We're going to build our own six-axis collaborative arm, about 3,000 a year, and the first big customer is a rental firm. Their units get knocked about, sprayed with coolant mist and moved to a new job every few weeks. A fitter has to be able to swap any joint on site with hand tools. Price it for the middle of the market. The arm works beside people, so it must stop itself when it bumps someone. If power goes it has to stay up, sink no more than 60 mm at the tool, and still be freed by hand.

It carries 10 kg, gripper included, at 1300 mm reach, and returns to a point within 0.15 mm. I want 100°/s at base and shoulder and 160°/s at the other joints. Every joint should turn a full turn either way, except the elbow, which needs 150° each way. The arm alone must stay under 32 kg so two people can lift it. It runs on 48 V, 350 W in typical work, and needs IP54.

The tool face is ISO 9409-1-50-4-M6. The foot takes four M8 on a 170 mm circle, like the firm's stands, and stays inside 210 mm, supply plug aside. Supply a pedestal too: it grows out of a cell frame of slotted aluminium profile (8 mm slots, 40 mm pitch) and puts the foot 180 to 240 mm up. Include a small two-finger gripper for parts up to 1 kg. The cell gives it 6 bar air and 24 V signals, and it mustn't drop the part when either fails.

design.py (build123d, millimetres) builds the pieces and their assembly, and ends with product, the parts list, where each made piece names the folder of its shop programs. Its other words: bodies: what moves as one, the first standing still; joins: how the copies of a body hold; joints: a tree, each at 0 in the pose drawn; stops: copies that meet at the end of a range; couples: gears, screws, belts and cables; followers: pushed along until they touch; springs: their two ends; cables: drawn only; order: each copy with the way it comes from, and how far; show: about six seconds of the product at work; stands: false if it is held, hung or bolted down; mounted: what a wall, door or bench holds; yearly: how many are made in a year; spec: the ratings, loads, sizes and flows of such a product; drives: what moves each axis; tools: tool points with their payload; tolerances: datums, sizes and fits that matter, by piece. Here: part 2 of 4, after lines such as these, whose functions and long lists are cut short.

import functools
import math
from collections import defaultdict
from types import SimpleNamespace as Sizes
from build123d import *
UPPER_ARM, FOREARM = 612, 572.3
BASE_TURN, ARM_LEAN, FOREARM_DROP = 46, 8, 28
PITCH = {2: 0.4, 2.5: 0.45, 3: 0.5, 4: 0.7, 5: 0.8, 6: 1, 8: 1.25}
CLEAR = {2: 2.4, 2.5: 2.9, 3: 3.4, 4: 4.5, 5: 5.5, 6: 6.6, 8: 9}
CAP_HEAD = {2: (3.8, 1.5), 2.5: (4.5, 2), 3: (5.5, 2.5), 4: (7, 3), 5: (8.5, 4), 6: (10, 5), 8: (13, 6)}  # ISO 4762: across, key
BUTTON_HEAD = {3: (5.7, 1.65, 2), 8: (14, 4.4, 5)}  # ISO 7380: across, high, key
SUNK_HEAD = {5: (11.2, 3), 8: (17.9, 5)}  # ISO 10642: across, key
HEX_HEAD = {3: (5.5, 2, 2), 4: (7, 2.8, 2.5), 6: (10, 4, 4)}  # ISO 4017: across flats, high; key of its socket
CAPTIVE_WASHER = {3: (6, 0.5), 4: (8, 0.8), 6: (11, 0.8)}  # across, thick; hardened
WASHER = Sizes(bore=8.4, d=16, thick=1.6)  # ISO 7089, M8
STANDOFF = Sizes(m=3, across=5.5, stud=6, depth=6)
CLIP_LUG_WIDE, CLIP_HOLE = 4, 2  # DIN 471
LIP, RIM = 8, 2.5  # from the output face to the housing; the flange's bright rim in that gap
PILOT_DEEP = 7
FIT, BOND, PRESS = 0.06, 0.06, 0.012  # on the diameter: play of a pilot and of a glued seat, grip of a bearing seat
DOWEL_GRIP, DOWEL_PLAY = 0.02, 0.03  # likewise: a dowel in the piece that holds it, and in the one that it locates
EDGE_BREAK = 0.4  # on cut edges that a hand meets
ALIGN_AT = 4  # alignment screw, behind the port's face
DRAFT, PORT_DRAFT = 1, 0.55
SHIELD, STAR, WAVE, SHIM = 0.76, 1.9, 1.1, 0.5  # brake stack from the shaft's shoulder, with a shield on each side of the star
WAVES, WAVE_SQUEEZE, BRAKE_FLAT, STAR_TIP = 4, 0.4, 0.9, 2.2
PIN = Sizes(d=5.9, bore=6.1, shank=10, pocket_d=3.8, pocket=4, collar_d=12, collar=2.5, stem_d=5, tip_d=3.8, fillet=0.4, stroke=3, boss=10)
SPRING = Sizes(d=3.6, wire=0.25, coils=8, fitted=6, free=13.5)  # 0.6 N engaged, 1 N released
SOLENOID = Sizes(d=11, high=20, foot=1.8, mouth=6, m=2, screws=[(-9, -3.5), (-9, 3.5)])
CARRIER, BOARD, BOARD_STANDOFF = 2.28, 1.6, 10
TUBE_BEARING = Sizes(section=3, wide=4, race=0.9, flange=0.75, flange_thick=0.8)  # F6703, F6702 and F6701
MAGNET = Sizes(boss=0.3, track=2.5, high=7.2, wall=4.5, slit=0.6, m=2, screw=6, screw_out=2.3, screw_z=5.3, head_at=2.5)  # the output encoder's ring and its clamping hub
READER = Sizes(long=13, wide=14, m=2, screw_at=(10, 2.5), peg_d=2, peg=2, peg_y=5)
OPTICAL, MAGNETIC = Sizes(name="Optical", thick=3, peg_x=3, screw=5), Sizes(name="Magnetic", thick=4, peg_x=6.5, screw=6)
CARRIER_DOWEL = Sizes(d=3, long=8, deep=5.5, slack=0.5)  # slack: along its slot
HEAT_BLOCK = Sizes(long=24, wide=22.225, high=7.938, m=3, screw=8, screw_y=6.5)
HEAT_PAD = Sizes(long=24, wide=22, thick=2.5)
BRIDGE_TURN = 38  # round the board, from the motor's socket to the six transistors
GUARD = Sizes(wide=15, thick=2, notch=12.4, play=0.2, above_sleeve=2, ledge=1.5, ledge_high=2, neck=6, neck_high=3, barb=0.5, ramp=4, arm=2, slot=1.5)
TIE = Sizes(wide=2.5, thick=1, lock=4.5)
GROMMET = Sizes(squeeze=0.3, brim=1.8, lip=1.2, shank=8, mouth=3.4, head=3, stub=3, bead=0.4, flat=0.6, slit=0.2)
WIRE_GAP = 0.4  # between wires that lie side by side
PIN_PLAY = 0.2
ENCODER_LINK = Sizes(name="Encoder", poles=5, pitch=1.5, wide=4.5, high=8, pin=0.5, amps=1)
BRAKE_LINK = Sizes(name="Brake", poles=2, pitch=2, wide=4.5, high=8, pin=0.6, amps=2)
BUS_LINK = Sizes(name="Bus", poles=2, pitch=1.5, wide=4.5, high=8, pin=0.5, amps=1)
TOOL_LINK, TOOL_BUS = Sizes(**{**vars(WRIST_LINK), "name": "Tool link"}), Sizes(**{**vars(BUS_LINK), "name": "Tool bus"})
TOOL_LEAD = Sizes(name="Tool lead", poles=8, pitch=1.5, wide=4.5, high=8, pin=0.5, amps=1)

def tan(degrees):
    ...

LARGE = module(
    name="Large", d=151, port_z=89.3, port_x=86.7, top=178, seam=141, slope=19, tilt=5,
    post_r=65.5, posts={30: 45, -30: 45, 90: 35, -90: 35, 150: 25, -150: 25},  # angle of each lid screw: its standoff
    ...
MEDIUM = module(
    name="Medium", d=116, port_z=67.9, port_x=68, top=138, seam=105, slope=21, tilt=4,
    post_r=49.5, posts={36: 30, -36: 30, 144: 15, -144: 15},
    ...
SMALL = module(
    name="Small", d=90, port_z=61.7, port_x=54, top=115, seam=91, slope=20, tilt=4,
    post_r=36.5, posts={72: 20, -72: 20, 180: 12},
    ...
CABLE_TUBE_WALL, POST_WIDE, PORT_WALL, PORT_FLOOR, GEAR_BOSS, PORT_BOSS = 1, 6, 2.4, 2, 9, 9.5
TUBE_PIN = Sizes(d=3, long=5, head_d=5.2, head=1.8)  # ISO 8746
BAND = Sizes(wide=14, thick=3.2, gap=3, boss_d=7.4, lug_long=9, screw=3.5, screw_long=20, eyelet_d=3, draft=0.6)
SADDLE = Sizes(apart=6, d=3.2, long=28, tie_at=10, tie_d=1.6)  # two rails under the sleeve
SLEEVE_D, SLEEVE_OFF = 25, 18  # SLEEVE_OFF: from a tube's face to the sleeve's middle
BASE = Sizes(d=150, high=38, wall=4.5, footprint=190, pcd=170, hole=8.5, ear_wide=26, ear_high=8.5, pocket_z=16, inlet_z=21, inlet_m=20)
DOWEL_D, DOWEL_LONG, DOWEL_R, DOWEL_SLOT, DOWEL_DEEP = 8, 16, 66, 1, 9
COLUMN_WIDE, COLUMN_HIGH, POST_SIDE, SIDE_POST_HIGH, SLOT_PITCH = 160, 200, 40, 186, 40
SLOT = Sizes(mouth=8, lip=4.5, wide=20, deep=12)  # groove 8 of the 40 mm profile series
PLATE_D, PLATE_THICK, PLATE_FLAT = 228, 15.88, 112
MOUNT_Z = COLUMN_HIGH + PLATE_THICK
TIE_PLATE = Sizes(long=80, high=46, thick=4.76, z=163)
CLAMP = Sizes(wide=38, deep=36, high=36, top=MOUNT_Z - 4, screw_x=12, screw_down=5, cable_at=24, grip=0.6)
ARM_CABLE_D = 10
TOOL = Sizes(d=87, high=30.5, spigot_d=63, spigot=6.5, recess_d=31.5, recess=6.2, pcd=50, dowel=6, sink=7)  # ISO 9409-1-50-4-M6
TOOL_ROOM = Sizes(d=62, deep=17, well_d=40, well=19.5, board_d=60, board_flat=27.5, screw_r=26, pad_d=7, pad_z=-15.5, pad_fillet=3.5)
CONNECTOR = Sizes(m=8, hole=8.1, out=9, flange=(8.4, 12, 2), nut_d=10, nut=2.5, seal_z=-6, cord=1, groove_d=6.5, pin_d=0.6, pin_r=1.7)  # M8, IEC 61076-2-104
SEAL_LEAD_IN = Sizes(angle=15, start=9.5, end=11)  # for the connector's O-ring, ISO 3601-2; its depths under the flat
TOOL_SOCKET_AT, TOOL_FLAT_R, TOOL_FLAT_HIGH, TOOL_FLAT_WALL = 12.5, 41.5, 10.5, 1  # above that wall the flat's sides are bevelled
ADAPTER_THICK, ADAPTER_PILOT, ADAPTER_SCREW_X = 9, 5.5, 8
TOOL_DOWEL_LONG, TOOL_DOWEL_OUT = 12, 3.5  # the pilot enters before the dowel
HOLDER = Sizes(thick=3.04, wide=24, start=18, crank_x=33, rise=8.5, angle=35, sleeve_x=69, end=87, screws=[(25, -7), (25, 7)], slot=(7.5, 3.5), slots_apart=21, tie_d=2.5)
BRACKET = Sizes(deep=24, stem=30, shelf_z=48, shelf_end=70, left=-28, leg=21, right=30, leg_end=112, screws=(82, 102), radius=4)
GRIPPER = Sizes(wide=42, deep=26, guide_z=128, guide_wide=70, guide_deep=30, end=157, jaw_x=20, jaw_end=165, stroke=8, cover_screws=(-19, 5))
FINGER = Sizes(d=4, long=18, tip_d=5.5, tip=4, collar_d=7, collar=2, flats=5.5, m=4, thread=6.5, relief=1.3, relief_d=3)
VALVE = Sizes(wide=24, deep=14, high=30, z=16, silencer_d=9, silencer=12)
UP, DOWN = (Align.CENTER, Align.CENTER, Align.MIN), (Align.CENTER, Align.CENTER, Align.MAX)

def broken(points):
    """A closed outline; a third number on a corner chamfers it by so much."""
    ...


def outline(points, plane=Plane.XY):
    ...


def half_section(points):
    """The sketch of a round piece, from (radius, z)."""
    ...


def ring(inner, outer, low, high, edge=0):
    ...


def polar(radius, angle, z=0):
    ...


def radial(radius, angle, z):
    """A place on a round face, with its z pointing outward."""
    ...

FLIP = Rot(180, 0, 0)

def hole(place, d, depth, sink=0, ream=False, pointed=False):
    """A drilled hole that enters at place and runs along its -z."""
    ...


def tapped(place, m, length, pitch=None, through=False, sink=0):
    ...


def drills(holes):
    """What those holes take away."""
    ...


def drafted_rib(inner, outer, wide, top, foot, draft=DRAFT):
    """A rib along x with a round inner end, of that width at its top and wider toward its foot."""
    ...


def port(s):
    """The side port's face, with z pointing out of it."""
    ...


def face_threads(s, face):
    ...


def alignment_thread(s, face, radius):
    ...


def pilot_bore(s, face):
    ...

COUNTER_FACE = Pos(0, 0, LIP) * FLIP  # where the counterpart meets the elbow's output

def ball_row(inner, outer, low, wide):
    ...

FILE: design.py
def make_wave_washer(s):
    """At its free height, drawn into the shield and the shim that it presses on. The shim's thickness sets the slip torque."""
    swing = (WAVE + WAVE_SQUEEZE - s.wave_strip) / 2
    wires = []
    for r, z in ring(s.brake_d / 2 + 0.2, s.shim_r, (WAVE - s.wave_strip) / 2, (WAVE + s.wave_strip) / 2):
        points = [polar(r, a, z + swing * math.sin(math.radians(WAVES * a))).position for a in range(0, 360, 15)]
        wires.append(Wire([Edge.make_spline(points, periodic=True, parameters=list(range(25)))]))
    with BuildPart() as washer:
        add(Solid(Shell([Face.make_surface_from_curves(a, b) for a, b in zip(wires, wires[1:] + wires[:1])])).fix())
    return washer.part


def make_circlip(s):
    c = s.clip
    inner, across = c.groove / 2, (c.gap + CLIP_LUG_WIDE) / 2
    down = math.sqrt((inner + c.lug - CLIP_HOLE) ** 2 - across ** 2)
    with BuildPart() as clip:
        with BuildSketch() as flat:
            with Locations((0, 0.2 * c.back)):
                Circle(inner + 0.8 * c.back)
            with Locations((-across, -0.6 * inner), (across, -0.6 * inner)):
                Rectangle(CLIP_LUG_WIDE, inner + c.lug, align=(Align.CENTER, Align.MAX))
            Circle(inner + c.lug, mode=Mode.INTERSECT)
            Circle(inner, mode=Mode.SUBTRACT)
            Rectangle(c.gap, inner + 2 * c.lug, align=(Align.CENTER, Align.MAX), mode=Mode.SUBTRACT)
            fillet(flat.vertices(), 0.15 * c.back)
            with Locations((-across, -down), (across, -down)):
                Circle(CLIP_HOLE / 2, mode=Mode.SUBTRACT)
        extrude(amount=c.thick)
    return clip.part


PIN.top = SMALL.carrier_top - SMALL.sleeve_top
PIN.shoulder = SMALL.carrier_z - SMALL.sleeve_top - PIN.stroke
PIN.spring_seat = PIN.shank - PIN.pocket + SPRING.fitted


def brake_pin_section():
    """The spring stands in a pocket of the shank, so that 7 mm of it are still guided when the pin is up."""
    floor = PIN.pocket - PIN.shank
    return [(0, floor), (PIN.pocket_d / 2, floor), (PIN.pocket_d / 2, -PIN.shank), (PIN.d / 2, -PIN.shank, 0.3), (PIN.d / 2, 0), (PIN.collar_d / 2, 0), (PIN.collar_d / 2, PIN.collar),
            (PIN.stem_d / 2, PIN.collar), (PIN.stem_d / 2, PIN.shoulder), (PIN.tip_d / 2, PIN.shoulder), (PIN.tip_d / 2, PIN.top, 0.3), (0, PIN.top)]


def make_brake_pin():
    with BuildPart() as pin:
        revolve(half_section(brake_pin_section()), Axis.Z)
        at_collar = pin.edges().filter_by(GeomType.CIRCLE).filter_by_position(Axis.Z, -0.1, PIN.collar + 0.1)
        fillet(at_collar.sort_by(SortBy.RADIUS)[:2], PIN.fillet)
    return pin.part


def make_brake_spring():
    with BuildPart() as spring:
        revolve(half_section(ring(SPRING.d / 2 - SPRING.wire, SPRING.d / 2, 0, SPRING.fitted)), Axis.Z)
    return spring.part


def make_solenoid():
    """Its mouth is 2.2 wider than the pin's tip, which rises into it wherever the screws' play leaves it."""
    with BuildPart() as coil:
        Cylinder(SOLENOID.d / 2, SOLENOID.high, align=UP)
        Box(12, 13, SOLENOID.foot, align=(Align.MAX, Align.CENTER, Align.MIN))
        with Locations(*SOLENOID.screws):
            Hole(CLEAR[SOLENOID.m] / 2)
        Hole(1.55)
        Cylinder(SOLENOID.mouth / 2, PIN.stroke + 0.5, align=UP, mode=Mode.SUBTRACT)
        with Locations((0, 0, 6)):
            Cylinder(2.6, 8 + PIN.stroke, align=UP, mode=Mode.SUBTRACT)
    return coil.part


def make_solenoid_plunger():
    """Its button frees the joint by hand."""
    top = SOLENOID.high
    with BuildPart() as plunger:
        revolve(half_section([(0, 0), (1.5, 0), (1.5, 6), (2.5, 6), (2.5, 14), (1.5, 14), (1.5, top + 0.5), (2.4, top + 0.5), (2.4, top + 2, 0.4), (0, top + 2)]), Axis.Z)
    return plunger.part


# ================================================================ carrier, encoders, boards
def guard_places(s):
    """Where the harness and the motor's leads rise past the brake star."""
    return [polar(s.guard_r, angle) for angle in (0, s.phase_angle)]


def wire_notches(s):
    """Angle, width and floor of the ways for harness, motor leads and encoder leads past carrier and board. The first lets the 48 V plug through."""
    floor = s.guard_r - GUARD.play
    return [(0, GUARD.notch, min(floor, s.deck_r - s.link.wide - 1)), (s.phase_angle, GUARD.notch, floor), (s.reader_angle, 13, s.riser_r - 3)]


def deck(s, notches):
    """The outline that carrier and board share."""
    with BuildSketch() as sketch:
        Circle(s.deck_r)
        for angle, wide, inner in notches:
            with Locations(polar(inner, angle)):
                RectangleRounded(30, wide, 2, align=(Align.MIN, Align.CENTER), mode=Mode.SUBTRACT)
        with Locations(*(place * Pos(GUARD.thick / 2, 0) for place in guard_places(s))):  # grooves for the guards' edges
            RectangleRounded(GUARD.thick + 2 * GUARD.play, GUARD.wide + 2 * GUARD.play, 0.5, mode=Mode.SUBTRACT)
        with Locations(*(polar(s.post_r, a) for a in s.posts)):
            Circle(CLEAR[3] / 2, mode=Mode.SUBTRACT)
        with Locations(*(polar(s.pcd / 2, a) for a in s.flange_angles)):
            Circle(s.access / 2, mode=Mode.SUBTRACT)
    return sketch.sketch


def solenoid_place(s):
    return polar(s.pin_r, s.pin_angle)


def reader_places(s):
    """Each reader and its foot: one hangs under the carrier, the other stands on it."""
    return [(OPTICAL, polar(s.reader_r, s.reader_angle) * FLIP), (MAGNETIC, polar(s.reader_r, s.reader_angle, CARRIER))]


def reader_pegs(kind):
    return [Pos(kind.peg_x, side * READER.peg_y) for side in (-1, 1)]


def bridge_place(s):
    return polar(s.bridge_r, s.phase_angle + BRIDGE_TURN)


HEAT_SCREWS = [Pos(0, side * HEAT_BLOCK.screw_y) for side in (-1, 1)]


def carrier_holes(s):
    """The bearing's seat, the holes for the readers' pegs, and the threads of readers and solenoid."""
    def on_top(place):
        return Pos(place.position.X, place.position.Y, CARRIER)

    pegs = [foot * peg for kind, foot in reader_places(s) for peg in reader_pegs(kind)]
    threads = [(foot * Pos(*READER.screw_at), READER.m) for _, foot in reader_places(s)] + [(solenoid_place(s) * Pos(x, y), SOLENOID.m) for x, y in SOLENOID.screws]
    return [hole(Pos(0, 0, CARRIER), 2 * s.tube_bearing_r - PRESS, CARRIER + 1, ream=True),
            *(hole(on_top(place), READER.peg_d, CARRIER + 1, ream=True) for place in pegs),
            *(tapped(on_top(place), m, CARRIER + 1, through=True) for place, m in threads)]


def carrier_blank(s):
    with BuildSketch() as sketch:
        add(deck(s, wire_notches(s)))
        with Locations(solenoid_place(s)):
            Circle(PIN.tip_d / 2 + 0.15, mode=Mode.SUBTRACT)
        if s.cooled:
            with Locations(*(bridge_place(s) * screw for screw in HEAT_SCREWS)):
                Circle(CLEAR[HEAT_BLOCK.m] / 2, mode=Mode.SUBTRACT)
    return sketch.face()


def make_carrier(s):
    """Its bearing centres it on the cable tube, a dowel in a radial slot clocks it, and the standoffs then clamp it."""
    with BuildPart() as carrier:
        with BuildSketch():
            add(carrier_blank(s))
            with Locations(polar(s.deck_r, s.dowel_angle)):
                SlotCenterToCenter(2 * (s.deck_r - s.post_r + CARRIER_DOWEL.slack), CARRIER_DOWEL.d + DOWEL_PLAY, mode=Mode.SUBTRACT)
        extrude(amount=CARRIER)
        add(drills(carrier_holes(s)), mode=Mode.SUBTRACT)
    return carrier.part


def heat_block_threads():
    return [tapped(place * FLIP, HEAT_BLOCK.m, HEAT_BLOCK.high + 1, through=True) for place in HEAT_SCREWS]


def make_heat_block():
    """It leads the bridge's heat from the board's underside into the carrier, and so through the posts into the housing."""
    with BuildPart() as block:
        Box(HEAT_BLOCK.long, HEAT_BLOCK.wide, HEAT_BLOCK.high, align=UP)
        add(drills(heat_block_threads()), mode=Mode.SUBTRACT)
    return block.part


def make_thermal_pad():
    """At its free thickness, drawn into the board that squeezes it by a sixth."""
    with BuildPart() as pad:
        Box(HEAT_PAD.long, HEAT_PAD.wide, HEAT_PAD.thick, align=UP)
    return pad.part


def make_tube_bearing_inner_ring(s):
    with BuildPart() as race:
        revolve(half_section(ring(s.tube_d / 2, s.tube_d / 2 + TUBE_BEARING.race, -TUBE_BEARING.wide, 0, 0.2)), Axis.Z)
    return race.part


def make_tube_bearing_outer_ring(s):
    b, outer = TUBE_BEARING, s.tube_bearing_r
    with BuildPart() as race:
        revolve(ball_row(s.tube_d / 2 + b.race + 0.005, outer, -b.wide, b.wide), Axis.Z)
        revolve(half_section(ring(outer - b.race, outer + b.flange, -b.flange_thick, 0)), Axis.Z)
    return race.part


def wire_row(s):
    """A grommet's three holes, tight on the wires, and the slit by which they go in. The grommet's seat presses it shut."""
    with BuildSketch() as sketch:
        with GridLocations(0, s.tube_wire + WIRE_GAP, 1, 3):
            Circle((s.tube_wire - GROMMET.squeeze) / 2)
        with Locations((0, -s.tube_wire)):
            Rectangle(GROMMET.slit, s.tube_d, align=(Align.CENTER, Align.MIN))
    return sketch.sketch


def make_wire_grommet(s):
    """In the output flange: it grips the wires at the lower end of their twist."""
    g, bore = GROMMET, s.tube_d / 2 - CABLE_TUBE_WALL
    with BuildPart() as grommet:
        revolve(half_section([(0, -g.shank), (bore + g.squeeze, -g.shank, 0.6), (bore + g.squeeze, 0), (bore + g.brim, 0), (bore + g.brim, g.lip, 0.4),
                              (bore - 1, g.lip, 0.5), (bore - 1, g.lip - g.mouth), (0, g.lip - g.mouth)]), Axis.Z)
        extrude(wire_row(s), g.shank, both=True, mode=Mode.SUBTRACT)
    return grommet.part


def board_bore(s):
    """The hole in a drive board's middle; its flat keeps the grommet from turning."""
    bore = s.tube_d / 2 - CABLE_TUBE_WALL
    with BuildSketch() as sketch:
        Circle(bore)
        with Locations((0, GROMMET.flat - bore)):
            Rectangle(2 * bore, bore, align=(Align.CENTER, Align.MAX), mode=Mode.SUBTRACT)
    return sketch.sketch


def make_board_grommet(s):
    """In the drive board: it grips the wires at the upper end of their twist, so that none of it reaches the plugs."""
    g, bore = GROMMET, s.tube_d / 2 - CABLE_TUBE_WALL
    with BuildPart() as grommet:
        revolve(half_section([(0, -g.stub), (bore - g.squeeze, -g.stub), (bore + g.squeeze + g.bead, -BOARD - g.bead), (bore + g.squeeze, -BOARD), (bore + g.squeeze, 0),
                              (bore + g.brim, 0), (bore + g.brim, g.head, 0.6), (0, g.head)]), Axis.Z)
        with Locations((0, g.flat - bore - g.squeeze)):
            Box(2 * bore, bore, g.stub, align=(Align.CENTER, Align.MAX, Align.MAX), mode=Mode.SUBTRACT)
        extrude(wire_row(s), g.shank, both=True, mode=Mode.SUBTRACT)
    return grommet.part


def make_wire_guard():
    """A wall between wires and brake star. It slides down the grooves of board and carrier until its two arms hold the board
    between ledge and barb; pinching the ledges frees it. A cable tie goes round its neck. Here y is the joint's axis, from the board's top."""
    g, foot = GUARD, SMALL.sleeve_top + GUARD.above_sleeve - SMALL.board_top
    edge, proud, chin = g.wide / 2, g.play + g.barb, g.ledge_high + g.neck_high
    tongue = edge - g.arm - g.slot
    catch = -BOARD - g.play / 2
    barb = [(edge, catch - g.ramp), (edge + proud, catch - g.barb), (edge + proud, catch), (edge, catch)]
    side = [(edge - 1, foot), (edge, foot + 1), *barb, (edge, 0), (edge + g.ledge, 0),
            (edge + g.ledge, g.ledge_high), (g.neck / 2, g.ledge_high), (g.neck / 2, chin), (tongue, chin), (tongue, chin + g.ledge_high)]
    with BuildPart() as guard:
        with BuildSketch():
            Polygon(*side, *((-x, y) for x, y in side[::-1]), align=None)
            with GridLocations(2 * tongue + g.slot, 0, 2, 1):  # frees the arms down to the carrier
                SlotOverall(2 * (BOARD + BOARD_STANDOFF), g.slot, rotation=90, mode=Mode.SUBTRACT)
        extrude(amount=g.thick)
    return guard.part


def make_cable_tie(s):
    """Drawn tight round a guard's neck and the three wires, with its tail cut off."""
    long, wide = GUARD.thick + s.wire, 3 * s.wire + 2 * WIRE_GAP
    with BuildPart() as tie:
        with BuildSketch():
            with Locations((long / 2, 0)):
                RectangleRounded(long + 2 * TIE.thick, wide + 2 * TIE.thick, 0.6 + TIE.thick)
                RectangleRounded(long, wide, 0.6, mode=Mode.SUBTRACT)
        extrude(amount=TIE.wide / 2, both=True)
        with Locations((-TIE.thick / 2, 0)):
            Box(TIE.lock - TIE.thick, TIE.lock, TIE.lock, align=(Align.MAX, Align.CENTER, Align.CENTER))
    return tie.part


def make_motor_encoder_disc(s):
    """Its hub is pushed onto the shaft's ground end, and a puller takes it off again when the brake is serviced."""
    bore, high = s.brake_d / 2 - 1, s.shaft_top - s.disc_z
    with BuildPart() as disc:
        revolve(half_section([(bore, 0, 0.3), (bore + 2, 0), (bore + 2, high - 0.8), (s.reader_r + 6, high - 0.8), (s.reader_r + 6, high), (bore, high)]), Axis.Z)
    return disc.part


def magnet_slit(s):
    """Where the clamping screw crosses the hub's slit, with z toward its head."""
    return polar(s.tube_d / 2 + MAGNET.screw_out, s.clamp_angle, MAGNET.screw_z) * Rot(-90, 0, 0)


def magnet_thread(s):
    return tapped(magnet_slit(s) * Pos(0, 0, -MAGNET.slit / 2), MAGNET.m, MAGNET.screw - MAGNET.head_at + 0.5)


def make_output_encoder_ring(s):
    """It stops on the inner ring of the tube's bearing, and its slit hub clamps the tube."""
    bore, track, m = s.tube_d / 2, s.reader_r - 0.5, MAGNET
    boss, hub, neck = bore + TUBE_BEARING.race, bore + m.wall, m.boss + m.track
    head = magnet_slit(s) * Pos(0, 0, m.head_at)
    with BuildPart() as magnet:
        revolve(half_section([(bore, 0, 0.3), (boss, 0), (boss, m.boss), (track, m.boss, 0.3), (track, neck, 0.3), (hub, neck), (hub, m.high, 0.3), (bore, m.high)]), Axis.Z)
        with Locations(polar(0, s.clamp_angle, neck)):
            Box(track, m.slit, m.high, align=(Align.MIN, Align.CENTER, Align.MIN), mode=Mode.SUBTRACT)
            Box(track, 2 * track, m.slit, align=(Align.MIN, Align.CENTER, Align.MIN), mode=Mode.SUBTRACT)
        add(drills([magnet_thread(s), hole(head, CLEAR[m.m], m.head_at), hole(head * FLIP, CAP_HEAD[m.m][0] + 0.4, track)]), mode=Mode.SUBTRACT)
    return magnet.part


def make_reader(kind):
    """Two pegs set its air gap, and one screw holds it."""
    with BuildPart() as reader:
        with BuildSketch():
            RectangleRounded(READER.long, READER.wide, 1.5, align=(Align.MIN, Align.CENTER))
            with Locations(READER.screw_at):
                Circle(CLEAR[READER.m] / 2, mode=Mode.SUBTRACT)
        extrude(amount=kind.thick)
        with Locations(*reader_pegs(kind)):
            Cylinder((READER.peg_d - DOWEL_PLAY) / 2, READER.peg, align=DOWN)
        chamfer(reader.edges().group_by(Axis.Z)[0], 0.3)
    return reader.part


def make_drive_board(s):
    notches = wire_notches(s) + [(s.pin_angle, SOLENOID.d + 2, s.pin_r - SOLENOID.d / 2 - 1)]
    with BuildPart() as board:
        with BuildSketch():
            add(deck(s, notches))
            add(board_bore(s), rotation=s.inlet_angle, mode=Mode.SUBTRACT)
            for kind, place in board_sockets(s).values():
                with Locations(*(place * pole for pole in poles(kind))):
                    Circle((kind.pin + PIN_PLAY) / 2, mode=Mode.SUBTRACT)
        extrude(amount=BOARD)
    return board.part


def board_sockets(s):
    """Each socket of a drive board: its kind and its place. The poles lie along y."""
    inlet, outlet, aside = polar(7 * s.wire, s.inlet_angle), polar(s.riser_r - 7 * s.wire, 0), s.link.pitch
    return {"inlet": (s.link, inlet * Pos(0, -aside)), "inlet bus": (BUS_LINK, inlet * Pos(0, aside)),
            "port": (s.link, outlet * Pos(0, -aside)), "port bus": (BUS_LINK, outlet * Pos(0, aside)),
            "motor": (s.phase, polar(s.bridge_r, s.phase_angle)),
            "brake": (BRAKE_LINK, polar(s.pin_r - 11, s.pin_angle)),
            "motor encoder": (ENCODER_LINK, polar(s.riser_r - 11, s.reader_angle) * Pos(0, -5.2)),
            "output encoder": (ENCODER_LINK, polar(s.riser_r - 11, s.reader_angle) * Pos(0, 5.2))}


def poles(kind):
    return [Pos(0, (k - (kind.poles - 1) / 2) * kind.pitch) for k in range(kind.poles)]


def plug_nose(kind):
    """Two cut corners key the plug."""
    x, y = kind.wide / 2 - 0.8, kind.poles * kind.pitch / 2
    return outline([(-x, -y), (x, -y, x / 2), (x, y, x / 2), (-x, y)], Plane.XY.offset(1.5))


def make_socket(kind, upright=True):
    with BuildPart() as header:
        Box(kind.wide, kind.poles * kind.pitch + 1.6, 0.7 * kind.high, align=UP)
        extrude(plug_nose(kind), kind.high, dir=(0, 0, 1), mode=Mode.SUBTRACT)
        if upright:
            with Locations(*poles(kind)):
                Cylinder(kind.pin / 2, BOARD + 1, align=DOWN)
    return header.part


def make_plug(kind):
    with BuildPart() as plug:
        extrude(plug_nose(kind), kind.high - 1.5, dir=(0, 0, 1))
        with Locations((0, 0, kind.high)):
            Box(kind.wide - 0.6, kind.poles * kind.pitch + 1, 1.2, align=DOWN)
    return plug.part


def make_tool_board():
    with BuildPart() as board:
        with BuildSketch():
            Circle(TOOL_ROOM.board_d / 2)
            with Locations((-TOOL_ROOM.board_flat, 0)):  # clears the tool connector
                Rectangle(10, TOOL_ROOM.board_d, align=(Align.MAX, Align.CENTER), mode=Mode.SUBTRACT)
            with PolarLocations(TOOL_ROOM.screw_r, 2, 90):
                Circle(1.6, mode=Mode.SUBTRACT)
            for kind, place in TOOL_SOCKETS.values():
                with Locations(*(place * BENT_PINS * pole for pole in poles(kind))):
                    Circle((kind.pin + PIN_PLAY) / 2, mode=Mode.SUBTRACT)
        extrude(amount=BOARD)
    return board.part


# They lie on the board, each with its mouth toward its own -x.
TOOL_SOCKETS = {"link": (TOOL_LINK, Pos(19, -2)), "lead": (TOOL_LEAD, Pos(-14, -17) * Rot(0, 0, -90)), "bus": (TOOL_BUS, Pos(17, 5))}
BENT_PINS = Pos(-1.5, 0)  # where a lying socket's pins enter the board


# ================================================================ base and pedestal
BASE_FACE = Pos(0, 0, BASE.high)
EAR_ANGLES = (45, 135, 225, 315)
INLET = radial(BASE.d / 2 + 1.5, 0, BASE.inlet_z)


def base_outside(top=BASE.high, foot=0):
    with BuildPart() as drum:
        revolve(half_section([(0, foot), (BASE.d / 2 - foot * tan(DRAFT), foot), (BASE.d / 2 - top * tan(DRAFT), top), (0, top)]), Axis.Z)
        ear = drafted_rib(-BASE.footprint / 2, -BASE.d / 4, BASE.ear_wide, BASE.ear_high, foot)
        add([Rot(0, 0, a) * ear for a in EAR_ANGLES])
        with BuildSketch(Pos(BASE.d / 2 - 3, 0, foot)):  # pad of the cable inlet
            Rectangle(9 + 2 * (BASE.inlet_z - foot) * tan(DRAFT), 28 - 2 * foot * tan(DRAFT))
        extrude(amount=BASE.high - 3 - foot, taper=DRAFT)
    return drum.part


def base_room(foot=0):
    """Open below, with a boss under each flange screw and over each dowel"""
    s, roof, inner = LARGE, BASE.high - PILOT_DEEP, BASE.d / 2 - BASE.wall
    with BuildPart() as room:
        revolve(half_section([(0, foot), (inner - foot * tan(2 * DRAFT), foot), (inner - roof * tan(2 * DRAFT), roof, 1), (0, roof)]), Axis.Z)
        add([Rot(0, 0, a) * drafted_rib(s.pcd / 2 - 5.5, BASE.d / 2, 11, BASE.high - 20, roof + 1) for a in s.flange_angles], mode=Mode.SUBTRACT)
        add([Rot(0, 0, a) * drafted_rib(DOWEL_R - 6.5, BASE.d / 2, 13, -2, roof + 1) for a in (90, 270)], mode=Mode.SUBTRACT)
        add(Rot(0, 0, 180) * drafted_rib(DOWEL_R - DOWEL_D / 2, BASE.d / 2, 4, -2, roof + 1), mode=Mode.SUBTRACT)  # lands on a dowel if the base is a quarter turn out
    return room.part


def base_pockets(top=BASE.high):
    """They core out the dowel bosses from above"""
    deep = top - BASE.pocket_z
    return [polar(DOWEL_R + 0.5, a, BASE.pocket_z) * Solid.make_cone(3, 3 + deep * tan(2 * DRAFT), deep) for a in (90, 270)]


BASE_ALIGN_R = BASE.d / 2 - (BASE.high - ALIGN_AT - 3) * tan(DRAFT)
INLET = INLET * Rot(0, -DRAFT, 0)


def base_holes():
    return [*face_threads(LARGE, BASE_FACE), *(hole(polar(BASE.pcd / 2, a, BASE.ear_high), BASE.hole, BASE.ear_high + 1) for a in EAR_ANGLES),
            hole(polar(DOWEL_R, 90) * FLIP, DOWEL_D + DOWEL_PLAY, DOWEL_DEEP, ream=True),
            tapped(INLET, BASE.inlet_m, 11, pitch=1.5, through=True), *alignment_thread(LARGE, BASE_FACE, BASE_ALIGN_R)]


def make_base_bracket():
    with BuildPart() as base:
        add(base_outside())
        add(base_room(), mode=Mode.SUBTRACT)
        add(base_pockets(), mode=Mode.SUBTRACT)
        add(drills([pilot_bore(LARGE, BASE_FACE)]), mode=Mode.SUBTRACT)
        add(drills(base_holes()), mode=Mode.SUBTRACT)
        with BuildSketch(polar(DOWEL_R, 270)):  # the second dowel has a slot, which takes up the error in their spacing
            SlotCenterToCenter(DOWEL_SLOT, DOWEL_D + DOWEL_PLAY)
        extrude(amount=DOWEL_DEEP, mode=Mode.SUBTRACT)
    return base.part


def make_base_connector():
    with BuildPart() as inlet:
        revolve(half_section([(0, -8), (BASE.inlet_m / 2, -8, 0.8), (BASE.inlet_m / 2, 0), (12, 0), (12, 9), (14, 9, 0.6), (14, 22), (9, 28), (0, 28)]), Axis.Z)
        with BuildSketch():
            RegularPolygon(13, 6, major_radius=False)
        extrude(amount=5)
        with PolarLocations(14.5, 12):  # grip flutes
            with Locations((0, 0, 17)):
                Box(2.4, 2, 14, mode=Mode.SUBTRACT)
    return inlet.part


def slot_places(wide):
    return [SLOT_PITCH * (k + 0.5) - wide / 2 for k in range(wide // SLOT_PITCH)]


def four_sides(points):
    return [[tuple(round(v, 3) for v in (Rot(0, 0, a) * Pos(x, y)).position)[:2] for x, y in points] for a in (0, 90, 180, 270)]


def profile_outline(wide):
    """A square aluminium profile with T-slots on all sides."""
    half = [(SLOT.mouth / 2, 0), (SLOT.mouth / 2, SLOT.lip), (SLOT.wide / 2, SLOT.lip), (SLOT.wide / 2, SLOT.lip + 2), (SLOT.mouth / 2 + 0.5, SLOT.deep)]
    slot = [(-x, y) for x, y in half] + half[::-1]
    side = [(2 - wide / 2, 0), *((at + x, y) for at in slot_places(wide) for x, y in slot), (wide / 2 - 2, 0)]
    return [p for points in four_sides([(x, y - wide / 2) for x, y in side]) for p in points]


def column_voids():
    """The column's hollows"""
    edge, core = COLUMN_WIDE / 2, COLUMN_WIDE / 2 - 27
    cell = [(-6, 4), (6, 4), (6, 8), (13, 15), (13, 23), (-13, 23), (-13, 15), (-6, 8)]
    cells = [c for at in (-SLOT_PITCH, 0, SLOT_PITCH) for c in four_sides([(at + x, y - edge) for x, y in cell])]
    return [broken([(-core, -core, 6), (core, -core, 6), (core, core, 6), (-core, core, 6)]), *cells]


COLUMN_SCREWS = [p for side in four_sides([(x, (SLOT_PITCH - COLUMN_WIDE) / 2) for x in (-SLOT_PITCH / 2, SLOT_PITCH / 2)]) for p in side]


def column_threads():
    return [tapped(Pos(x, y, COLUMN_HIGH), 8, 18) for x, y in COLUMN_SCREWS]


def make_column():
    with BuildPart() as column:
        extrude(outline(profile_outline(COLUMN_WIDE)), COLUMN_HIGH, dir=(0, 0, 1))
        extrude([outline(void) for void in column_voids()], COLUMN_HIGH, dir=(0, 0, 1), mode=Mode.SUBTRACT)
        add(drills(column_threads()), mode=Mode.SUBTRACT)
    return column.part


def make_side_post():
    with BuildPart() as post:
        extrude(outline(profile_outline(POST_SIDE)), SIDE_POST_HIGH, dir=(0, 0, 1))
    return post.part


def make_tie_plate():
    with BuildPart() as plate:
        with BuildSketch():
            RectangleRounded(TIE_PLATE.long, TIE_PLATE.high, 2)
            with GridLocations(SLOT_PITCH, 0, 2, 1):
                Circle(CLEAR[8] / 2, mode=Mode.SUBTRACT)
        extrude(amount=TIE_PLATE.thick)
    return plate.part


def make_slot_nut():
    with BuildPart() as nut:
        extrude(outline([(-7, 0), (-7, -3), (-4, -6.5), (4, -6.5), (7, -3), (7, 0)], Plane.XZ), 11, both=True)
        Hole(4)
    return nut.part


CLAMP_SCREWS = [Pos(x, -PLATE_FLAT, CLAMP.top - CLAMP.screw_down - COLUMN_HIGH) * Rot(90, 0, 0) for x in (-CLAMP.screw_x, CLAMP.screw_x)]


def mounting_plate_outline():
    with BuildSketch() as sketch:
        Circle(PLATE_D / 2)
        with Locations((0, -PLATE_FLAT)):
            Rectangle(PLATE_D, 10, align=(Align.CENTER, Align.MAX), mode=Mode.SUBTRACT)
    return sketch.face()


def mounting_plate_holes():
    return [*(hole(Pos(x, y, PLATE_THICK), CLEAR[8], PLATE_THICK + 1, sink=SUNK_HEAD[8][0] + 0.6) for x, y in COLUMN_SCREWS),
            *(tapped(polar(BASE.pcd / 2, a, PLATE_THICK), 8, PLATE_THICK + 3, through=True) for a in EAR_ANGLES),
            *(hole(polar(DOWEL_R, a, PLATE_THICK), DOWEL_D - DOWEL_GRIP, DOWEL_LONG / 2 + 1, ream=True) for a in (0, 180)),
            *(tapped(place, 4, 11) for place in CLAMP_SCREWS)]


def make_mounting_plate():
    with BuildPart() as plate:
        extrude(mounting_plate_outline(), PLATE_THICK)
        chamfer(plate.faces().filter_by(Plane.XY).edges(), EDGE_BREAK)
        add(drills(mounting_plate_holes()), mode=Mode.SUBTRACT)
    return plate.part


def make_cable_clamp(keep):
    """One half. The screws draw the halves together on the cable's jacket."""
    with BuildPart() as clamp:
        with BuildSketch():
            RectangleRounded(CLAMP.wide, CLAMP.high, 4, align=(Align.CENTER, Align.MAX))
        extrude(amount=CLAMP.deep)
        chamfer(clamp.edges().group_by(Axis.Z)[-1], 1)
        with Locations(*((x, -CLAMP.screw_down, CLAMP.deep) for x in (-CLAMP.screw_x, CLAMP.screw_x))):
            CounterBoreHole(CLEAR[4] / 2, 3.8, 5)
        with Locations((0, 0, CLAMP.cable_at)):
            Cylinder((ARM_CABLE_D - CLAMP.grip) / 2, 3 * CLAMP.high, rotation=(90, 0, 0), mode=Mode.SUBTRACT)
        split(bisect_by=Plane.XY.offset(CLAMP.cable_at), keep=keep)
    return clamp.part


# ================================================================ bands
def band_screw_x(tube):
    return tube.d / 2 + BAND.thick + BAND.boss_d / 2 + 0.2


def band_lugs(tube):
    return [Pos(side * band_screw_x(tube), BAND.gap / 2, BAND.wide / 2) * Rot(90, 0, 0) for side in (1, -1)]


def band_holes(tube):
    """One lug passes a screw; the other takes the thread of the other half's screw."""
    return [hole(lug, d, BAND.lug_long) for lug, d in zip(band_lugs(tube), (3.8, 2.7))]


def band_eyelets(tube, side):
    """The small holes beside a lug."""
    outer = tube.d / 2 + BAND.thick
    return [hole(Pos(side * (math.sqrt(outer ** 2 - y ** 2) + 2), y, BAND.wide / 2) * Rot(0, 90 * side, 0), BAND.eyelet_d, BAND.thick + 5) for y in tube.band_eyelets]


def band_outline(tube, eye):
    inner = tube.d / 2
    with BuildSketch() as sketch:
        Circle(inner + BAND.thick)
        RectangleRounded(2 * band_screw_x(tube) + BAND.boss_d + 1.6, 2 * BAND.thick + BAND.gap, 0.5)
        if eye:
            with Locations((0, inner + SLEEVE_OFF)):
                Circle(SLEEVE_OFF - 0.5)
                Circle(SLEEVE_OFF - BAND.thick - 0.3, mode=Mode.SUBTRACT)
        Circle(inner, mode=Mode.SUBTRACT)
        with Locations((0, BAND.gap / 2)):
            Rectangle(3 * tube.d, tube.d, align=(Align.CENTER, Align.MAX), mode=Mode.SUBTRACT)
    return sketch.face()


def band_moulding(tube, crown):
    """Drafted both ways from its middle. Its crown is plain, an eye that the sleeve slides in, or a saddle that it is tied to."""
    with BuildPart() as band:
        extrude(Pos(0, 0, BAND.wide / 2) * band_outline(tube, crown == "eye"), BAND.wide / 2, taper=BAND.draft)
        if crown == "saddle":
            with Locations((0, (tube.d - SLEEVE_D - SADDLE.d) / 2 + SLEEVE_OFF, BAND.wide / 2)), GridLocations(SADDLE.apart, 0, 2, 1):
                Cone(SADDLE.d / 2, (SADDLE.d - SADDLE.long * tan(BAND.draft)) / 2, SADDLE.long / 2, align=UP)
        mirror(about=Plane.XY.offset(BAND.wide / 2))
        with Locations(*band_lugs(tube)):
            Cylinder(BAND.boss_d / 2, BAND.lug_long, align=DOWN)
    return band.part


def make_band_half(tube, crown="plain"):
    with BuildPart() as band:
        add(band_moulding(tube, crown))
        add(drills(band_holes(tube) + band_eyelets(tube, 1) + band_eyelets(tube, -1)), mode=Mode.SUBTRACT)
    return band.part

# ================================================================ tool flange and gripper
TOOL_FACE = Pos(0, 0, -TOOL.high) * FLIP
TOOL_SOCKET = radial(TOOL_FLAT_R, 180, -TOOL_SOCKET_AT)
CONNECTOR.flange_z = math.sqrt(TOOL_ROOM.d ** 2 - CONNECTOR.flange[1] ** 2) / 2 - TOOL_FLAT_R
SEAL_LEAD_IN.mouth_r = CONNECTOR.hole / 2 + (SEAL_LEAD_IN.end - SEAL_LEAD_IN.start) * tan(SEAL_LEAD_IN.angle)


def tool_flange_section():
    face, pilot = -TOOL.high, SMALL.pilot / 2
    return [(0, face + TOOL.recess), (TOOL.recess_d / 2, face + TOOL.recess), (TOOL.recess_d / 2, face, 0.5), (TOOL.spigot_d / 2, face, 0.8),
            (TOOL.spigot_d / 2, face + TOOL.spigot), (TOOL.d / 2, face + TOOL.spigot, 2), (TOOL.d / 2, 0, 0.4), (pilot, 0, 0.5),
            (pilot, -PILOT_DEEP - 0.5), (TOOL_ROOM.d / 2, -PILOT_DEEP - 0.5), (TOOL_ROOM.d / 2, TOOL_ROOM.pad_z),
            (TOOL_ROOM.well_d / 2, TOOL_ROOM.pad_z), (TOOL_ROOM.well_d / 2, -TOOL_ROOM.well), (0, -TOOL_ROOM.well)]


def tool_floor():
    """The floor is sunk all round two pads, on which alone the board rests"""
    with BuildSketch() as sketch:
        Circle(TOOL_ROOM.d / 2)
        with PolarLocations(TOOL_ROOM.screw_r + 5, 2, 90):
            SlotCenterToCenter(10, TOOL_ROOM.pad_d, mode=Mode.SUBTRACT)
        fillet([v for v in sketch.vertices() if abs(v.Y) > TOOL_ROOM.screw_r + 1], TOOL_ROOM.pad_fillet)
    return sketch.face()


def tool_flange_holes():
    return [*face_threads(SMALL, Pos()), *(tapped(TOOL_FACE * polar(TOOL.pcd / 2, a), 6, 8.5, sink=TOOL.sink) for a in EAR_ANGLES),
            hole(TOOL_FACE * polar(TOOL.pcd / 2, 180), TOOL.dowel, 7, sink=TOOL.sink, ream=True),
            *(tapped(polar(TOOL_ROOM.screw_r, a, TOOL_ROOM.pad_z), 3, 6) for a in (90, 270)),
            *alignment_thread(SMALL, Pos(), TOOL.d / 2)]


def connector_hole():
    return hole(TOOL_SOCKET, CONNECTOR.hole, TOOL_FLAT_R - TOOL_ROOM.d / 2 + 1.5)


def make_tool_flange():
    with BuildPart() as flange:
        revolve(half_section(tool_flange_section()), Axis.Z)
        extrude(Pos(0, 0, -TOOL_ROOM.deep) * tool_floor(), TOOL_ROOM.deep + TOOL_ROOM.pad_z, dir=(0, 0, 1), mode=Mode.SUBTRACT)
        with Locations(TOOL_SOCKET):
            Box(TOOL_FLAT_HIGH, TOOL.d, 5, align=UP, mode=Mode.SUBTRACT)
        with BuildSketch(TOOL_SOCKET * Pos(0, 0, TOOL_FLAT_WALL)):
            Rectangle(TOOL_FLAT_HIGH, TOOL.d)
        extrude(amount=3, taper=-45, mode=Mode.SUBTRACT)
        add(drills([*tool_flange_holes(), connector_hole()]), mode=Mode.SUBTRACT)
        with Locations(TOOL_SOCKET * Pos(0, 0, -SEAL_LEAD_IN.end)):  # the connector's O-ring enters from inside
            Cone(SEAL_LEAD_IN.mouth_r, CONNECTOR.hole / 2, SEAL_LEAD_IN.end - SEAL_LEAD_IN.start, align=UP, mode=Mode.SUBTRACT)
    return flange.part


def make_tool_connector():
    """It comes with its lead and goes in from inside. Its flange lies against the round wall, which keeps it from turning."""
    c, radius = CONNECTOR, CONNECTOR.m / 2
    low, high = c.seal_z - 0.7 * c.cord, c.seal_z + 0.7 * c.cord
    with BuildPart() as socket:
        revolve(half_section([(0, c.flange_z), (radius, c.flange_z), (radius, low), (c.groove_d / 2, low), (c.groove_d / 2, high), (radius, high),
                              (radius, c.out, 0.4), (2.8, c.out), (2.8, 4), (0, 4)]), Axis.Z)
        with Locations((0, 0, c.flange_z)):
            Box(*c.flange, align=DOWN)
        with Locations(Pos(0, 0, 4), *(polar(c.pin_r, 360 * k / 7, 4) for k in range(7))):
            Cylinder(c.pin_d / 2, 4, align=UP)
    return socket.part


def make_connector_nut():
    """Round, so that it turns on the narrow flat; a slotted driver takes it from the front."""
    c = CONNECTOR
    with BuildPart() as nut:
        revolve(half_section(ring(c.m / 2, c.nut_d / 2, 0, c.nut)), Axis.Z)
        with Locations((0, 0, c.nut)):
            Box(1.2, c.nut_d, 0.7, align=DOWN, mode=Mode.SUBTRACT)
    return nut.part


def make_connector_cap():
    with BuildPart() as cap:
        revolve(half_section([(4, 0), (5.2, 0, 0.3), (5.2, 8, 1.5), (0, 8), (0, 6), (4, 6)]), Axis.Z)
    return cap.part


def adapter_section():
    pilot = (TOOL.recess_d - FIT) / 2  # ISO 9409-1-50-4-M6
    return [(0, -ADAPTER_PILOT), (pilot, -ADAPTER_PILOT, 0.5), (pilot, 0), (TOOL.spigot_d / 2, 0, 0.5), (TOOL.spigot_d / 2, ADAPTER_THICK, 0.5), (0, ADAPTER_THICK)]


def adapter_holes():
    through = ADAPTER_THICK + ADAPTER_PILOT + 1
    return [*(hole(polar(TOOL.pcd / 2, a, ADAPTER_THICK), CLEAR[6], ADAPTER_THICK + 1) for a in EAR_ANGLES),
            *(hole(Pos(x, 0, -ADAPTER_PILOT) * FLIP, CLEAR[5], through, sink=SUNK_HEAD[5][0] + 0.6) for x in (-ADAPTER_SCREW_X, ADAPTER_SCREW_X)),
            *(tapped(Pos(x, y, ADAPTER_THICK), 4, ADAPTER_THICK + 1.5, through=True) for x, y in HOLDER.screws),
            hole(polar(TOOL.pcd / 2, 0) * FLIP, TOOL.dowel - 0.02, ADAPTER_THICK + 1, ream=True)]


def make_gripper_adapter():
    with BuildPart() as adapter:
        revolve(half_section(adapter_section()), Axis.Z)
        add(drills(adapter_holes()), mode=Mode.SUBTRACT)
    return adapter.part


def make_tool_dowel():
    """A diamond pin: it clocks the adapter, and leaves the centring to the pilot."""
    with BuildPart() as dowel:
        add(make_pin(TOOL.dowel, TOOL_DOWEL_LONG))
        with Locations(*(polar(0.35 * TOOL.dowel, a) for a in (30, 150, 210, 330))):
            Box(TOOL.dowel, 2 * TOOL.dowel, TOOL_DOWEL_OUT, align=(Align.MIN, Align.CENTER, Align.MIN), mode=Mode.SUBTRACT)
    return dowel.part


# The straight between the crank's two bends, whose inside radius is the sheet's thickness
HOLDER.ramp = (HOLDER.rise - 3 * HOLDER.thick * (1 - math.cos(math.radians(HOLDER.angle)))) / math.sin(math.radians(HOLDER.angle))
HOLDER.run = 3 * HOLDER.thick * math.sin(math.radians(HOLDER.angle)) + HOLDER.ramp * math.cos(math.radians(HOLDER.angle))


def holder_plan(longer=0):
    """Seen from above; the flat blank is longer by what the crank takes up."""
    h = HOLDER
    with BuildSketch() as sketch:
        with Locations((h.start, 0)):
            RectangleRounded(h.end + longer - h.start, h.wide, 3, align=(Align.MIN, Align.CENTER))
        with Locations(*h.screws):
            Circle(CLEAR[4] / 2, mode=Mode.SUBTRACT)
        with Locations((h.sleeve_x + longer, 0)), GridLocations(h.slots_apart, 0, 2, 1):
            RectangleRounded(*h.slot, 1, mode=Mode.SUBTRACT)
    return sketch.face()


def make_sleeve_holder():
    """A cranked strip on the adapter. The sleeve's end is tied to it, so that hoses and leads take no pull."""
    h = HOLDER
    lean, run = h.thick * tan(h.angle / 2), h.rise / tan(h.angle)
    inside = [(h.crank_x + lean, h.thick), (h.crank_x + 2 * lean + run, h.rise)]
    outside = [(h.crank_x + 2 * lean, 0), (h.crank_x + lean + run, h.rise + h.thick)]
    with BuildPart() as holder:
        side = [(h.start, 0), outside[0], inside[1], (h.end, h.rise), (h.end, h.rise + h.thick), outside[1], inside[0], (h.start, h.thick)]
        extrude(outline(side, Plane.XZ), h.wide, both=True)
        for corners, radius in ((inside, h.thick), (outside, 2 * h.thick)):
            fillet([holder.edges().sort_by_distance((x, 0, z))[0] for x, z in corners], radius)
        extrude(holder_plan(), h.rise + h.thick, dir=(0, 0, 1), mode=Mode.INTERSECT)
    return holder.part


def bracket_outline():
    """(x, z) from the tool face: a stem, a shelf over the gripper and a leg down its side."""
    b, stem = BRACKET, BRACKET.stem / 2
    return broken([(-stem, ADAPTER_THICK), (stem, ADAPTER_THICK), (stem, b.shelf_z), (b.right, b.shelf_z, 2), (b.right, b.leg_end, 1), (b.leg, b.leg_end),
                   (b.leg, b.shelf_end), (b.left, b.shelf_end, 1), (b.left, b.shelf_z, 2), (-stem, b.shelf_z)])


VALVE_AT = Pos(0, BRACKET.deep / 2, VALVE.z + VALVE.high / 2) * Rot(-90, 0, 0)
VALVE_SCREWS = [Pos(side * VALVE.wide / 4, -4) for side in (-1, 1)]
GRIPPER_SCREWS = [radial(BRACKET.right, 0, z) for z in BRACKET.screws]


def bracket_holes():
    return [*(tapped(Pos(x, 0, ADAPTER_THICK) * FLIP, 5, 12.5) for x in (-ADAPTER_SCREW_X, ADAPTER_SCREW_X)),
            *(tapped(VALVE_AT * screw, 2.5, 6.5) for screw in VALVE_SCREWS),
            *(hole(place, CLEAR[4], BRACKET.right - BRACKET.leg + 1) for place in GRIPPER_SCREWS)]


def make_gripper_bracket():
    b = BRACKET
    with BuildPart() as bracket:
        extrude(outline(bracket_outline(), Plane.XZ), b.deep / 2, both=True)
        inside = [(-b.stem / 2, 0, b.shelf_z), (b.stem / 2, 0, b.shelf_z), (b.leg, 0, b.shelf_end)]
        fillet([bracket.edges().sort_by_distance(corner)[0] for corner in inside], b.radius)
        add(drills(bracket_holes()), mode=Mode.SUBTRACT)
    return bracket.part


def gripper_threads():
    return [tapped(radial(BRACKET.leg, 0, z), 4, 9) for z in BRACKET.screws]


SENSOR_PLUG = Pos(-GRIPPER.wide / 2, 0, 83) * Rot(0, -45, 0)
SENSOR_PLUG_LONG = 46
AIR_PORTS = [Pos(GRIPPER.guide_wide / 2 - 8, y, GRIPPER.guide_z - 5) * Rot(0, 90, 0) for y in (7, -7)]


def make_gripper_cylinder():
    g = GRIPPER
    with BuildPart() as drive:
        with BuildSketch(Plane.XY.offset(BRACKET.shelf_end)):
            RectangleRounded(g.wide, g.deep, 2)
        extrude(amount=g.guide_z - BRACKET.shelf_end)
        with Locations(Pos(g.wide / 2, 0, BRACKET.shelf_end) * Rot(0, 45, 0)):
            Box(2 * BRACKET.radius, g.deep, BRACKET.radius, mode=Mode.SUBTRACT)
        with Locations(SENSOR_PLUG):
            Cylinder(5.5, 12)
            Cylinder(5.5, 28, align=UP)
            Cone(5, 3.5, SENSOR_PLUG_LONG, align=UP)
        add(drills(gripper_threads()), mode=Mode.SUBTRACT)
    return drive.part


def make_gripper_guide():
    g = GRIPPER
    with BuildPart() as guide:
        with Locations((0, 0, g.guide_z)):
            Box(g.guide_wide, g.guide_deep, g.end - g.guide_z, align=UP)
        chamfer(guide.edges(), 1.5)
        for side in (-1, 1):  # a T-slot for each jaw
            with Locations((side * (g.jaw_x - g.stroke / 2), 0, g.end)):
                Box(14 + g.stroke, 10.1, 4, align=DOWN, mode=Mode.SUBTRACT)
                with Locations((0, 0, -3.95)):
                    Box(14 + g.stroke, 16.1, 5.1, align=DOWN, mode=Mode.SUBTRACT)
        with Locations((-17, g.guide_deep / 2, g.end - 9)):  # sensor window
            Box(22, 4, 9, mode=Mode.SUBTRACT)
        with Locations((3, g.guide_deep / 2, g.end - 15)):  # lamp
            Cylinder(3, 4, rotation=(90, 0, 0))
        with BuildSketch(Plane.XZ.offset(-g.guide_deep / 2)):  # sunk heads of the cover's screws
            with Locations(*((x, g.guide_z + 5) for x in g.cover_screws)):
                Circle(2.6)
                Circle(2.2, mode=Mode.SUBTRACT)
                RegularPolygon(1, 6, major_radius=False)
        extrude(amount=1.5, mode=Mode.SUBTRACT)
        with Locations(*AIR_PORTS):  # elbow fittings
            Cylinder(3.5, 9)
            Cylinder(3, 6, rotation=(0, -90, 0), align=UP)
    return guide.part


def make_gripper_jaw():
    g = GRIPPER
    with BuildPart() as jaw:
        with Locations((0, 0, g.end - 4)):
            Box(14, 16, 5, align=DOWN)
            Box(14, 10, g.jaw_end - g.end + 4, align=UP)
        add(drills([tapped(Pos(0, 0, g.jaw_end), FINGER.m, FINGER.thread + 1)]), mode=Mode.SUBTRACT)
    return jaw.part


def finger_section():
    f = FINGER
    return [(0, -f.thread), (f.m / 2, -f.thread, 0.4), (f.m / 2, -f.relief), (f.relief_d / 2, -f.relief), (f.relief_d / 2, 0),
            (f.collar_d / 2, 0), (f.collar_d / 2, f.collar), (f.d / 2, f.collar),
            (f.d / 2, f.long - f.tip), (f.tip_d / 2, f.long - f.tip), (f.tip_d / 2, f.long, 0.8), (0, f.long)]


def make_finger():
    with BuildPart() as finger:
        revolve(half_section(finger_section()), Axis.Z)
        with PolarLocations(FINGER.flats / 2, 2):  # for a spanner
            Box(2, FINGER.collar_d, FINGER.collar, align=(Align.MIN, Align.CENTER, Align.MIN), mode=Mode.SUBTRACT)
    return finger.part


def make_valve_block():
    """One coil shuts the jaws and the other opens them. The spool stays where it is without power, and the inlet's non-return valve keeps the air in."""
    with BuildPart() as valve:
        Box(VALVE.wide, VALVE.high, VALVE.deep, align=UP)
        chamfer(valve.edges().group_by(Axis.Z)[-1], 1.5)
        with Locations((0, 0, VALVE.deep)):
            Box(2, VALVE.high, 4, align=DOWN, mode=Mode.SUBTRACT)
        with Locations((0, -VALVE.high / 2, VALVE.deep / 2)):  # exhaust silencer
            Cylinder(VALVE.silencer_d / 2, VALVE.silencer, rotation=(90, 0, 0), align=UP)
        with Locations(*(screw * Pos(0, 0, VALVE.deep) for screw in VALVE_SCREWS)):
            CounterBoreHole(CLEAR[2.5] / 2, 2.5, 3)
    return valve.part


# ================================================================ fasteners
def key_socket(across, z):
    with BuildSketch(Plane.XY.offset(z)) as sketch:
        RegularPolygon(across / 2, 6, major_radius=False)
    return sketch.sketch


def make_screw(m, length, head, key):
    """head: its half section from the shank outward and up to its top."""
    top = head[-1][1]
    with BuildPart() as screw:
        revolve(half_section([(0, -length), (m / 2, -length, m / 10), *head, (0, top)]), Axis.Z)
        extrude(key_socket(key, top), -0.4 * m, mode=Mode.SUBTRACT)
    return screw.part


def make_cap_screw(m, length):
    across, key = CAP_HEAD[m]
    return make_screw(m, length, [(m / 2, 0), (across / 2, 0), (across / 2, m, m / 12)], key)


def make_button_screw(m, length):
    across, high, key = BUTTON_HEAD[m]
    return make_screw(m, length, [(m / 2, 0), (across / 2, 0), (across / 2, 0.2 * high), (0.4 * across, 0.65 * high), (0.24 * across, high)], key)


def make_sunk_screw(m, length):
    across, key = SUNK_HEAD[m]
    return make_screw(m, length, [(m / 2, (m - across) / 2), (across / 2, 0)], key)


# Flange screws are tightened to 8, 3 and 1.3 N m. An M6 then pulls 7 kN, 1.4 times what a hard stop on the slipping brake needs, and spreads its boss with 40 MPa.
def make_flange_screw(s):
    """The socket takes a straight driver, and the hexagon stands in the ring gap for a spanner"""
    (across, high, key), (washer_d, washer) = HEX_HEAD[s.m], CAPTIVE_WASHER[s.m]
    with BuildPart() as screw:
        revolve(half_section([(0, washer - s.screw), (s.m / 2, washer - s.screw, s.m / 10), (s.m / 2, 0), (washer_d / 2, 0), (washer_d / 2, washer),
                              (0.54 * across, washer), (0.54 * across, washer + high), (0, washer + high)]), Axis.Z)
        with Locations((0, 0, washer)), PolarLocations(across / 2, 6):
            Box(across, across, high, align=(Align.MIN, Align.CENTER, Align.MIN), mode=Mode.SUBTRACT)
        extrude(key_socket(key, washer + high), -0.5 * s.m, mode=Mode.SUBTRACT)
    return screw.part


def make_band_screw():
    return make_screw(BAND.screw, BAND.screw_long, [(BAND.screw / 2, 0), (3.3, 0), (3.3, 1.6), (2.2, 2.8)], 2.5)


def make_standoff(length):
    m, across, pitch = STANDOFF.m, STANDOFF.across, PITCH[STANDOFF.m]
    with BuildPart() as standoff:
        Cylinder(0.59 * across, length, align=UP)
        chamfer(standoff.edges().filter_by(GeomType.CIRCLE), 0.08 * across)
        with BuildSketch():
            RegularPolygon(across / 2, 6, major_radius=False, rotation=30)
        extrude(amount=length, mode=Mode.INTERSECT)
        with Locations((0, 0, length)):
            Cylinder(m / 2, STANDOFF.depth, align=DOWN, mode=Mode.SUBTRACT)
        Cylinder(m / 2 - 0.65 * pitch, 1.5 * pitch, align=DOWN)
        with Locations((0, 0, -1.5 * pitch)):
            Cylinder(m / 2, STANDOFF.stud - 1.5 * pitch, align=DOWN)
        chamfer(standoff.edges().group_by(Axis.Z)[0], 0.6 * pitch)
    return standoff.part


def make_washer():
    with BuildPart() as washer:
        revolve(half_section(ring(WASHER.bore / 2, WASHER.d / 2, 0, WASHER.thick)), Axis.Z)
    return washer.part


def make_tube_pin():
    p = TUBE_PIN
    ball = (p.head_d ** 2 / 4 + p.head ** 2) / (2 * p.head)
    with BuildPart() as pin:
        with Locations((0, 0, p.head - ball)):
            Sphere(ball)
        split(bisect_by=Plane.XY)
        revolve(half_section([(0, -p.long), (p.d / 2, -p.long, p.d / 10), (p.d / 2, 0), (0, 0)]), Axis.Z)
    return pin.part


def make_pin(d, length):
    with BuildPart() as pin:
        revolve(half_section(ring(0, d / 2, 0, length, d / 10)), Axis.Z)
    return pin.part


# ================================================================ where everything stands
PLACES, BODIES = defaultdict(list), {"base": []}
JOINS, JOINTS, STOPS, COUPLES, FOLLOWERS, SPRINGS, DRIVES, CABLES, ORDER = ([] for _ in range(9))


def put(piece, body, *places):
    """Places copies of a piece on a body, and gives their names."""
    names = [f"{piece}-{len(PLACES[piece]) + k + 1}" for k in range(len(places))]
    PLACES[piece] += places
    BODIES.setdefault(body, []).extend(names)
    return names


def copies(piece, shape):
    return [place * shape for place in PLACES[piece]]


def point(frame, x=0, y=0, z=0):
    return [round(v, 4) for v in (frame * Pos(x, y, z)).position]


def way(frame, x=0, y=0, z=1):
    return [round(v, 7) for v in ((frame * Pos(x, y, z)).position - frame.position).normalized()]


def step(names, frame, travel):
    """They come along the frame's z; from below it, if travel is negative."""
    return {"put": names, "from": way(frame, z=travel), "travel": abs(travel)}


def group(name, steps):
    ORDER.append({"group": name, "steps": steps})
    return [f"@{name}"]


def twisted_on(names, s, face, travel):
    """Over the screw heads, then round to the ends of the keyholes, where the screws are tightened. A spanner reaches them through the open
    ring gap at any angle of the joint. For a straight driver, the joint is set on the bench by a pin through one of its ways into a keyhole."""
    return {**step(names, face, travel), "turn": {"at": point(face), "axis": way(face), "angle": -math.copysign(s.twist, travel)}}


def join(first, second, how):
    JOINS.extend([a, b, how] for a in first for b in second)


def hinge(name, on, moves, frame, **more):
    JOINTS.append({"name": name, "type": "hinge", "on": on, "moves": moves, "at": point(frame), "axis": way(frame), **more})


BRACKET_AT = Pos(0, 0, MOUNT_Z) * Rot(0, 0, -90)
AT_1 = Pos(0, 0, MOUNT_Z + BASE.high) * Rot(0, 0, BASE_TURN)
AT_2 = AT_1 * port(LARGE) * Rot(0, 0, 180 + ARM_LEAN)
AT_3 = AT_2 * Pos(UPPER_ARM, 0, LARGE.port_z - MEDIUM.port_z) * Rot(0, 0, 180)
COUNTER_AT = AT_3 * Rot(0, 0, 90 - ARM_LEAN - FOREARM_DROP) * COUNTER_FACE.inverse()
AT_4 = COUNTER_AT * Pos(FOREARM, 0, MEDIUM.port_z - SMALL.port_z) * Rot(0, 0, 180)
AT_5 = AT_4 * Rot(0, 0, 180 - FOREARM_DROP) * port(SMALL).inverse()
AT_6 = AT_5 * Rot(0, 0, 90) * port(SMALL).inverse()
TOOL_AT = Pos(AT_6.position) * Rot(0, 0, 180)
GRIPPER_AT = Pos(AT_6.position) * TOOL_FACE
HOLDER_AT = GRIPPER_AT * Pos(0, 0, ADAPTER_THICK + HOLDER.thick) * FLIP

# Every joint and its wires allow a turn either way from the controller's zero; with the outer sleeve on, the controller holds them to narrower limits.
SWING = 360
ELBOW_SWING = 168  # the elbow's drive and controller have 360 too, but at 169 from straight the wrist meets the shoulder housing

# Each axis: its module, where housing and output flange stand, the bodies that carry them, and the way to its zero
AXES = [Sizes(name=name, s=s, at=at, face=face, case=case, output=output, zero=zero) for name, s, at, face, case, output, zero in (
    ("base", LARGE, AT_1, BRACKET_AT * BASE_FACE, "turret", "base", 90 - BASE_TURN),
    ("shoulder", LARGE, AT_2, AT_1 * port(LARGE), "upper arm", "turret", 90 - ARM_LEAN),
    ("elbow", MEDIUM, AT_3, COUNTER_AT * COUNTER_FACE, "upper arm", "forearm", 90 + ARM_LEAN + FOREARM_DROP),
    ("wrist 1", SMALL, AT_4, AT_5 * port(SMALL), "forearm", "wrist link 1", FOREARM_DROP - 90),
    ("wrist 2", SMALL, AT_5, AT_6 * port(SMALL), "wrist link 1", "wrist link 2", 90),
    ("wrist 3", SMALL, AT_6, TOOL_AT, "wrist link 2", "hand", BASE_TURN - 90))]
LINKS = ["base", "turret", "upper arm", "forearm", "wrist link 1", "wrist link 2", "hand"]


def fit_rings(axis):
    """Once the flange screws are tight, the slit ring is opened and sprung into the gap. The rubber band, threaded over the housing
    before the joint went on, is then slid down until its bead drops into the groove."""
    slider, band = (put(f"{axis.s.name} {piece}", axis.output, axis.face * Pos(0, 0, RIM)) for piece in ("sliding ring", "flat ring"))
    join(band, slider, "snap")
    ORDER.extend([{"put": slider, "in_place": "opened"}, {"put": band, "in_place": "threaded"}])


def fit_flange_screws(s, body, face):
    return step(put(f"{s.name} flange screw", body, *(face * polar(s.pcd / 2, a, s.plate) for a in s.flange_angles)), face, 40)


def fit_alignment_screw(s, body, face, radius):
    place = face * radial(radius, 180, -ALIGN_AT)
    return step(put(f"Button screw M3x{s.align}", body, place), place, 25)


def fit_guard(axis, place):
    guard = put("Wire guard", axis.case, axis.at * place * Pos(0, 0, axis.s.board_top) * Plane.YZ.location)
    join(guard, axis.board, "snap")
    return guard


def tie_harness(axis):
    """Once the plugs are up through the notch, the guard goes in behind the wires and they are tied to it."""
    place = guard_places(axis.s)[0]
    guard = fit_guard(axis, place)
    tie = put(f"{axis.s.name} cable tie", axis.case, axis.at * place * Pos(0, 0, axis.s.board_top + GUARD.ledge_high + GUARD.neck_high / 2))
    join(tie, guard, "tie")
    ORDER.extend([step(guard, axis.at, 90), {"put": tie, "in_place": "tied"}])
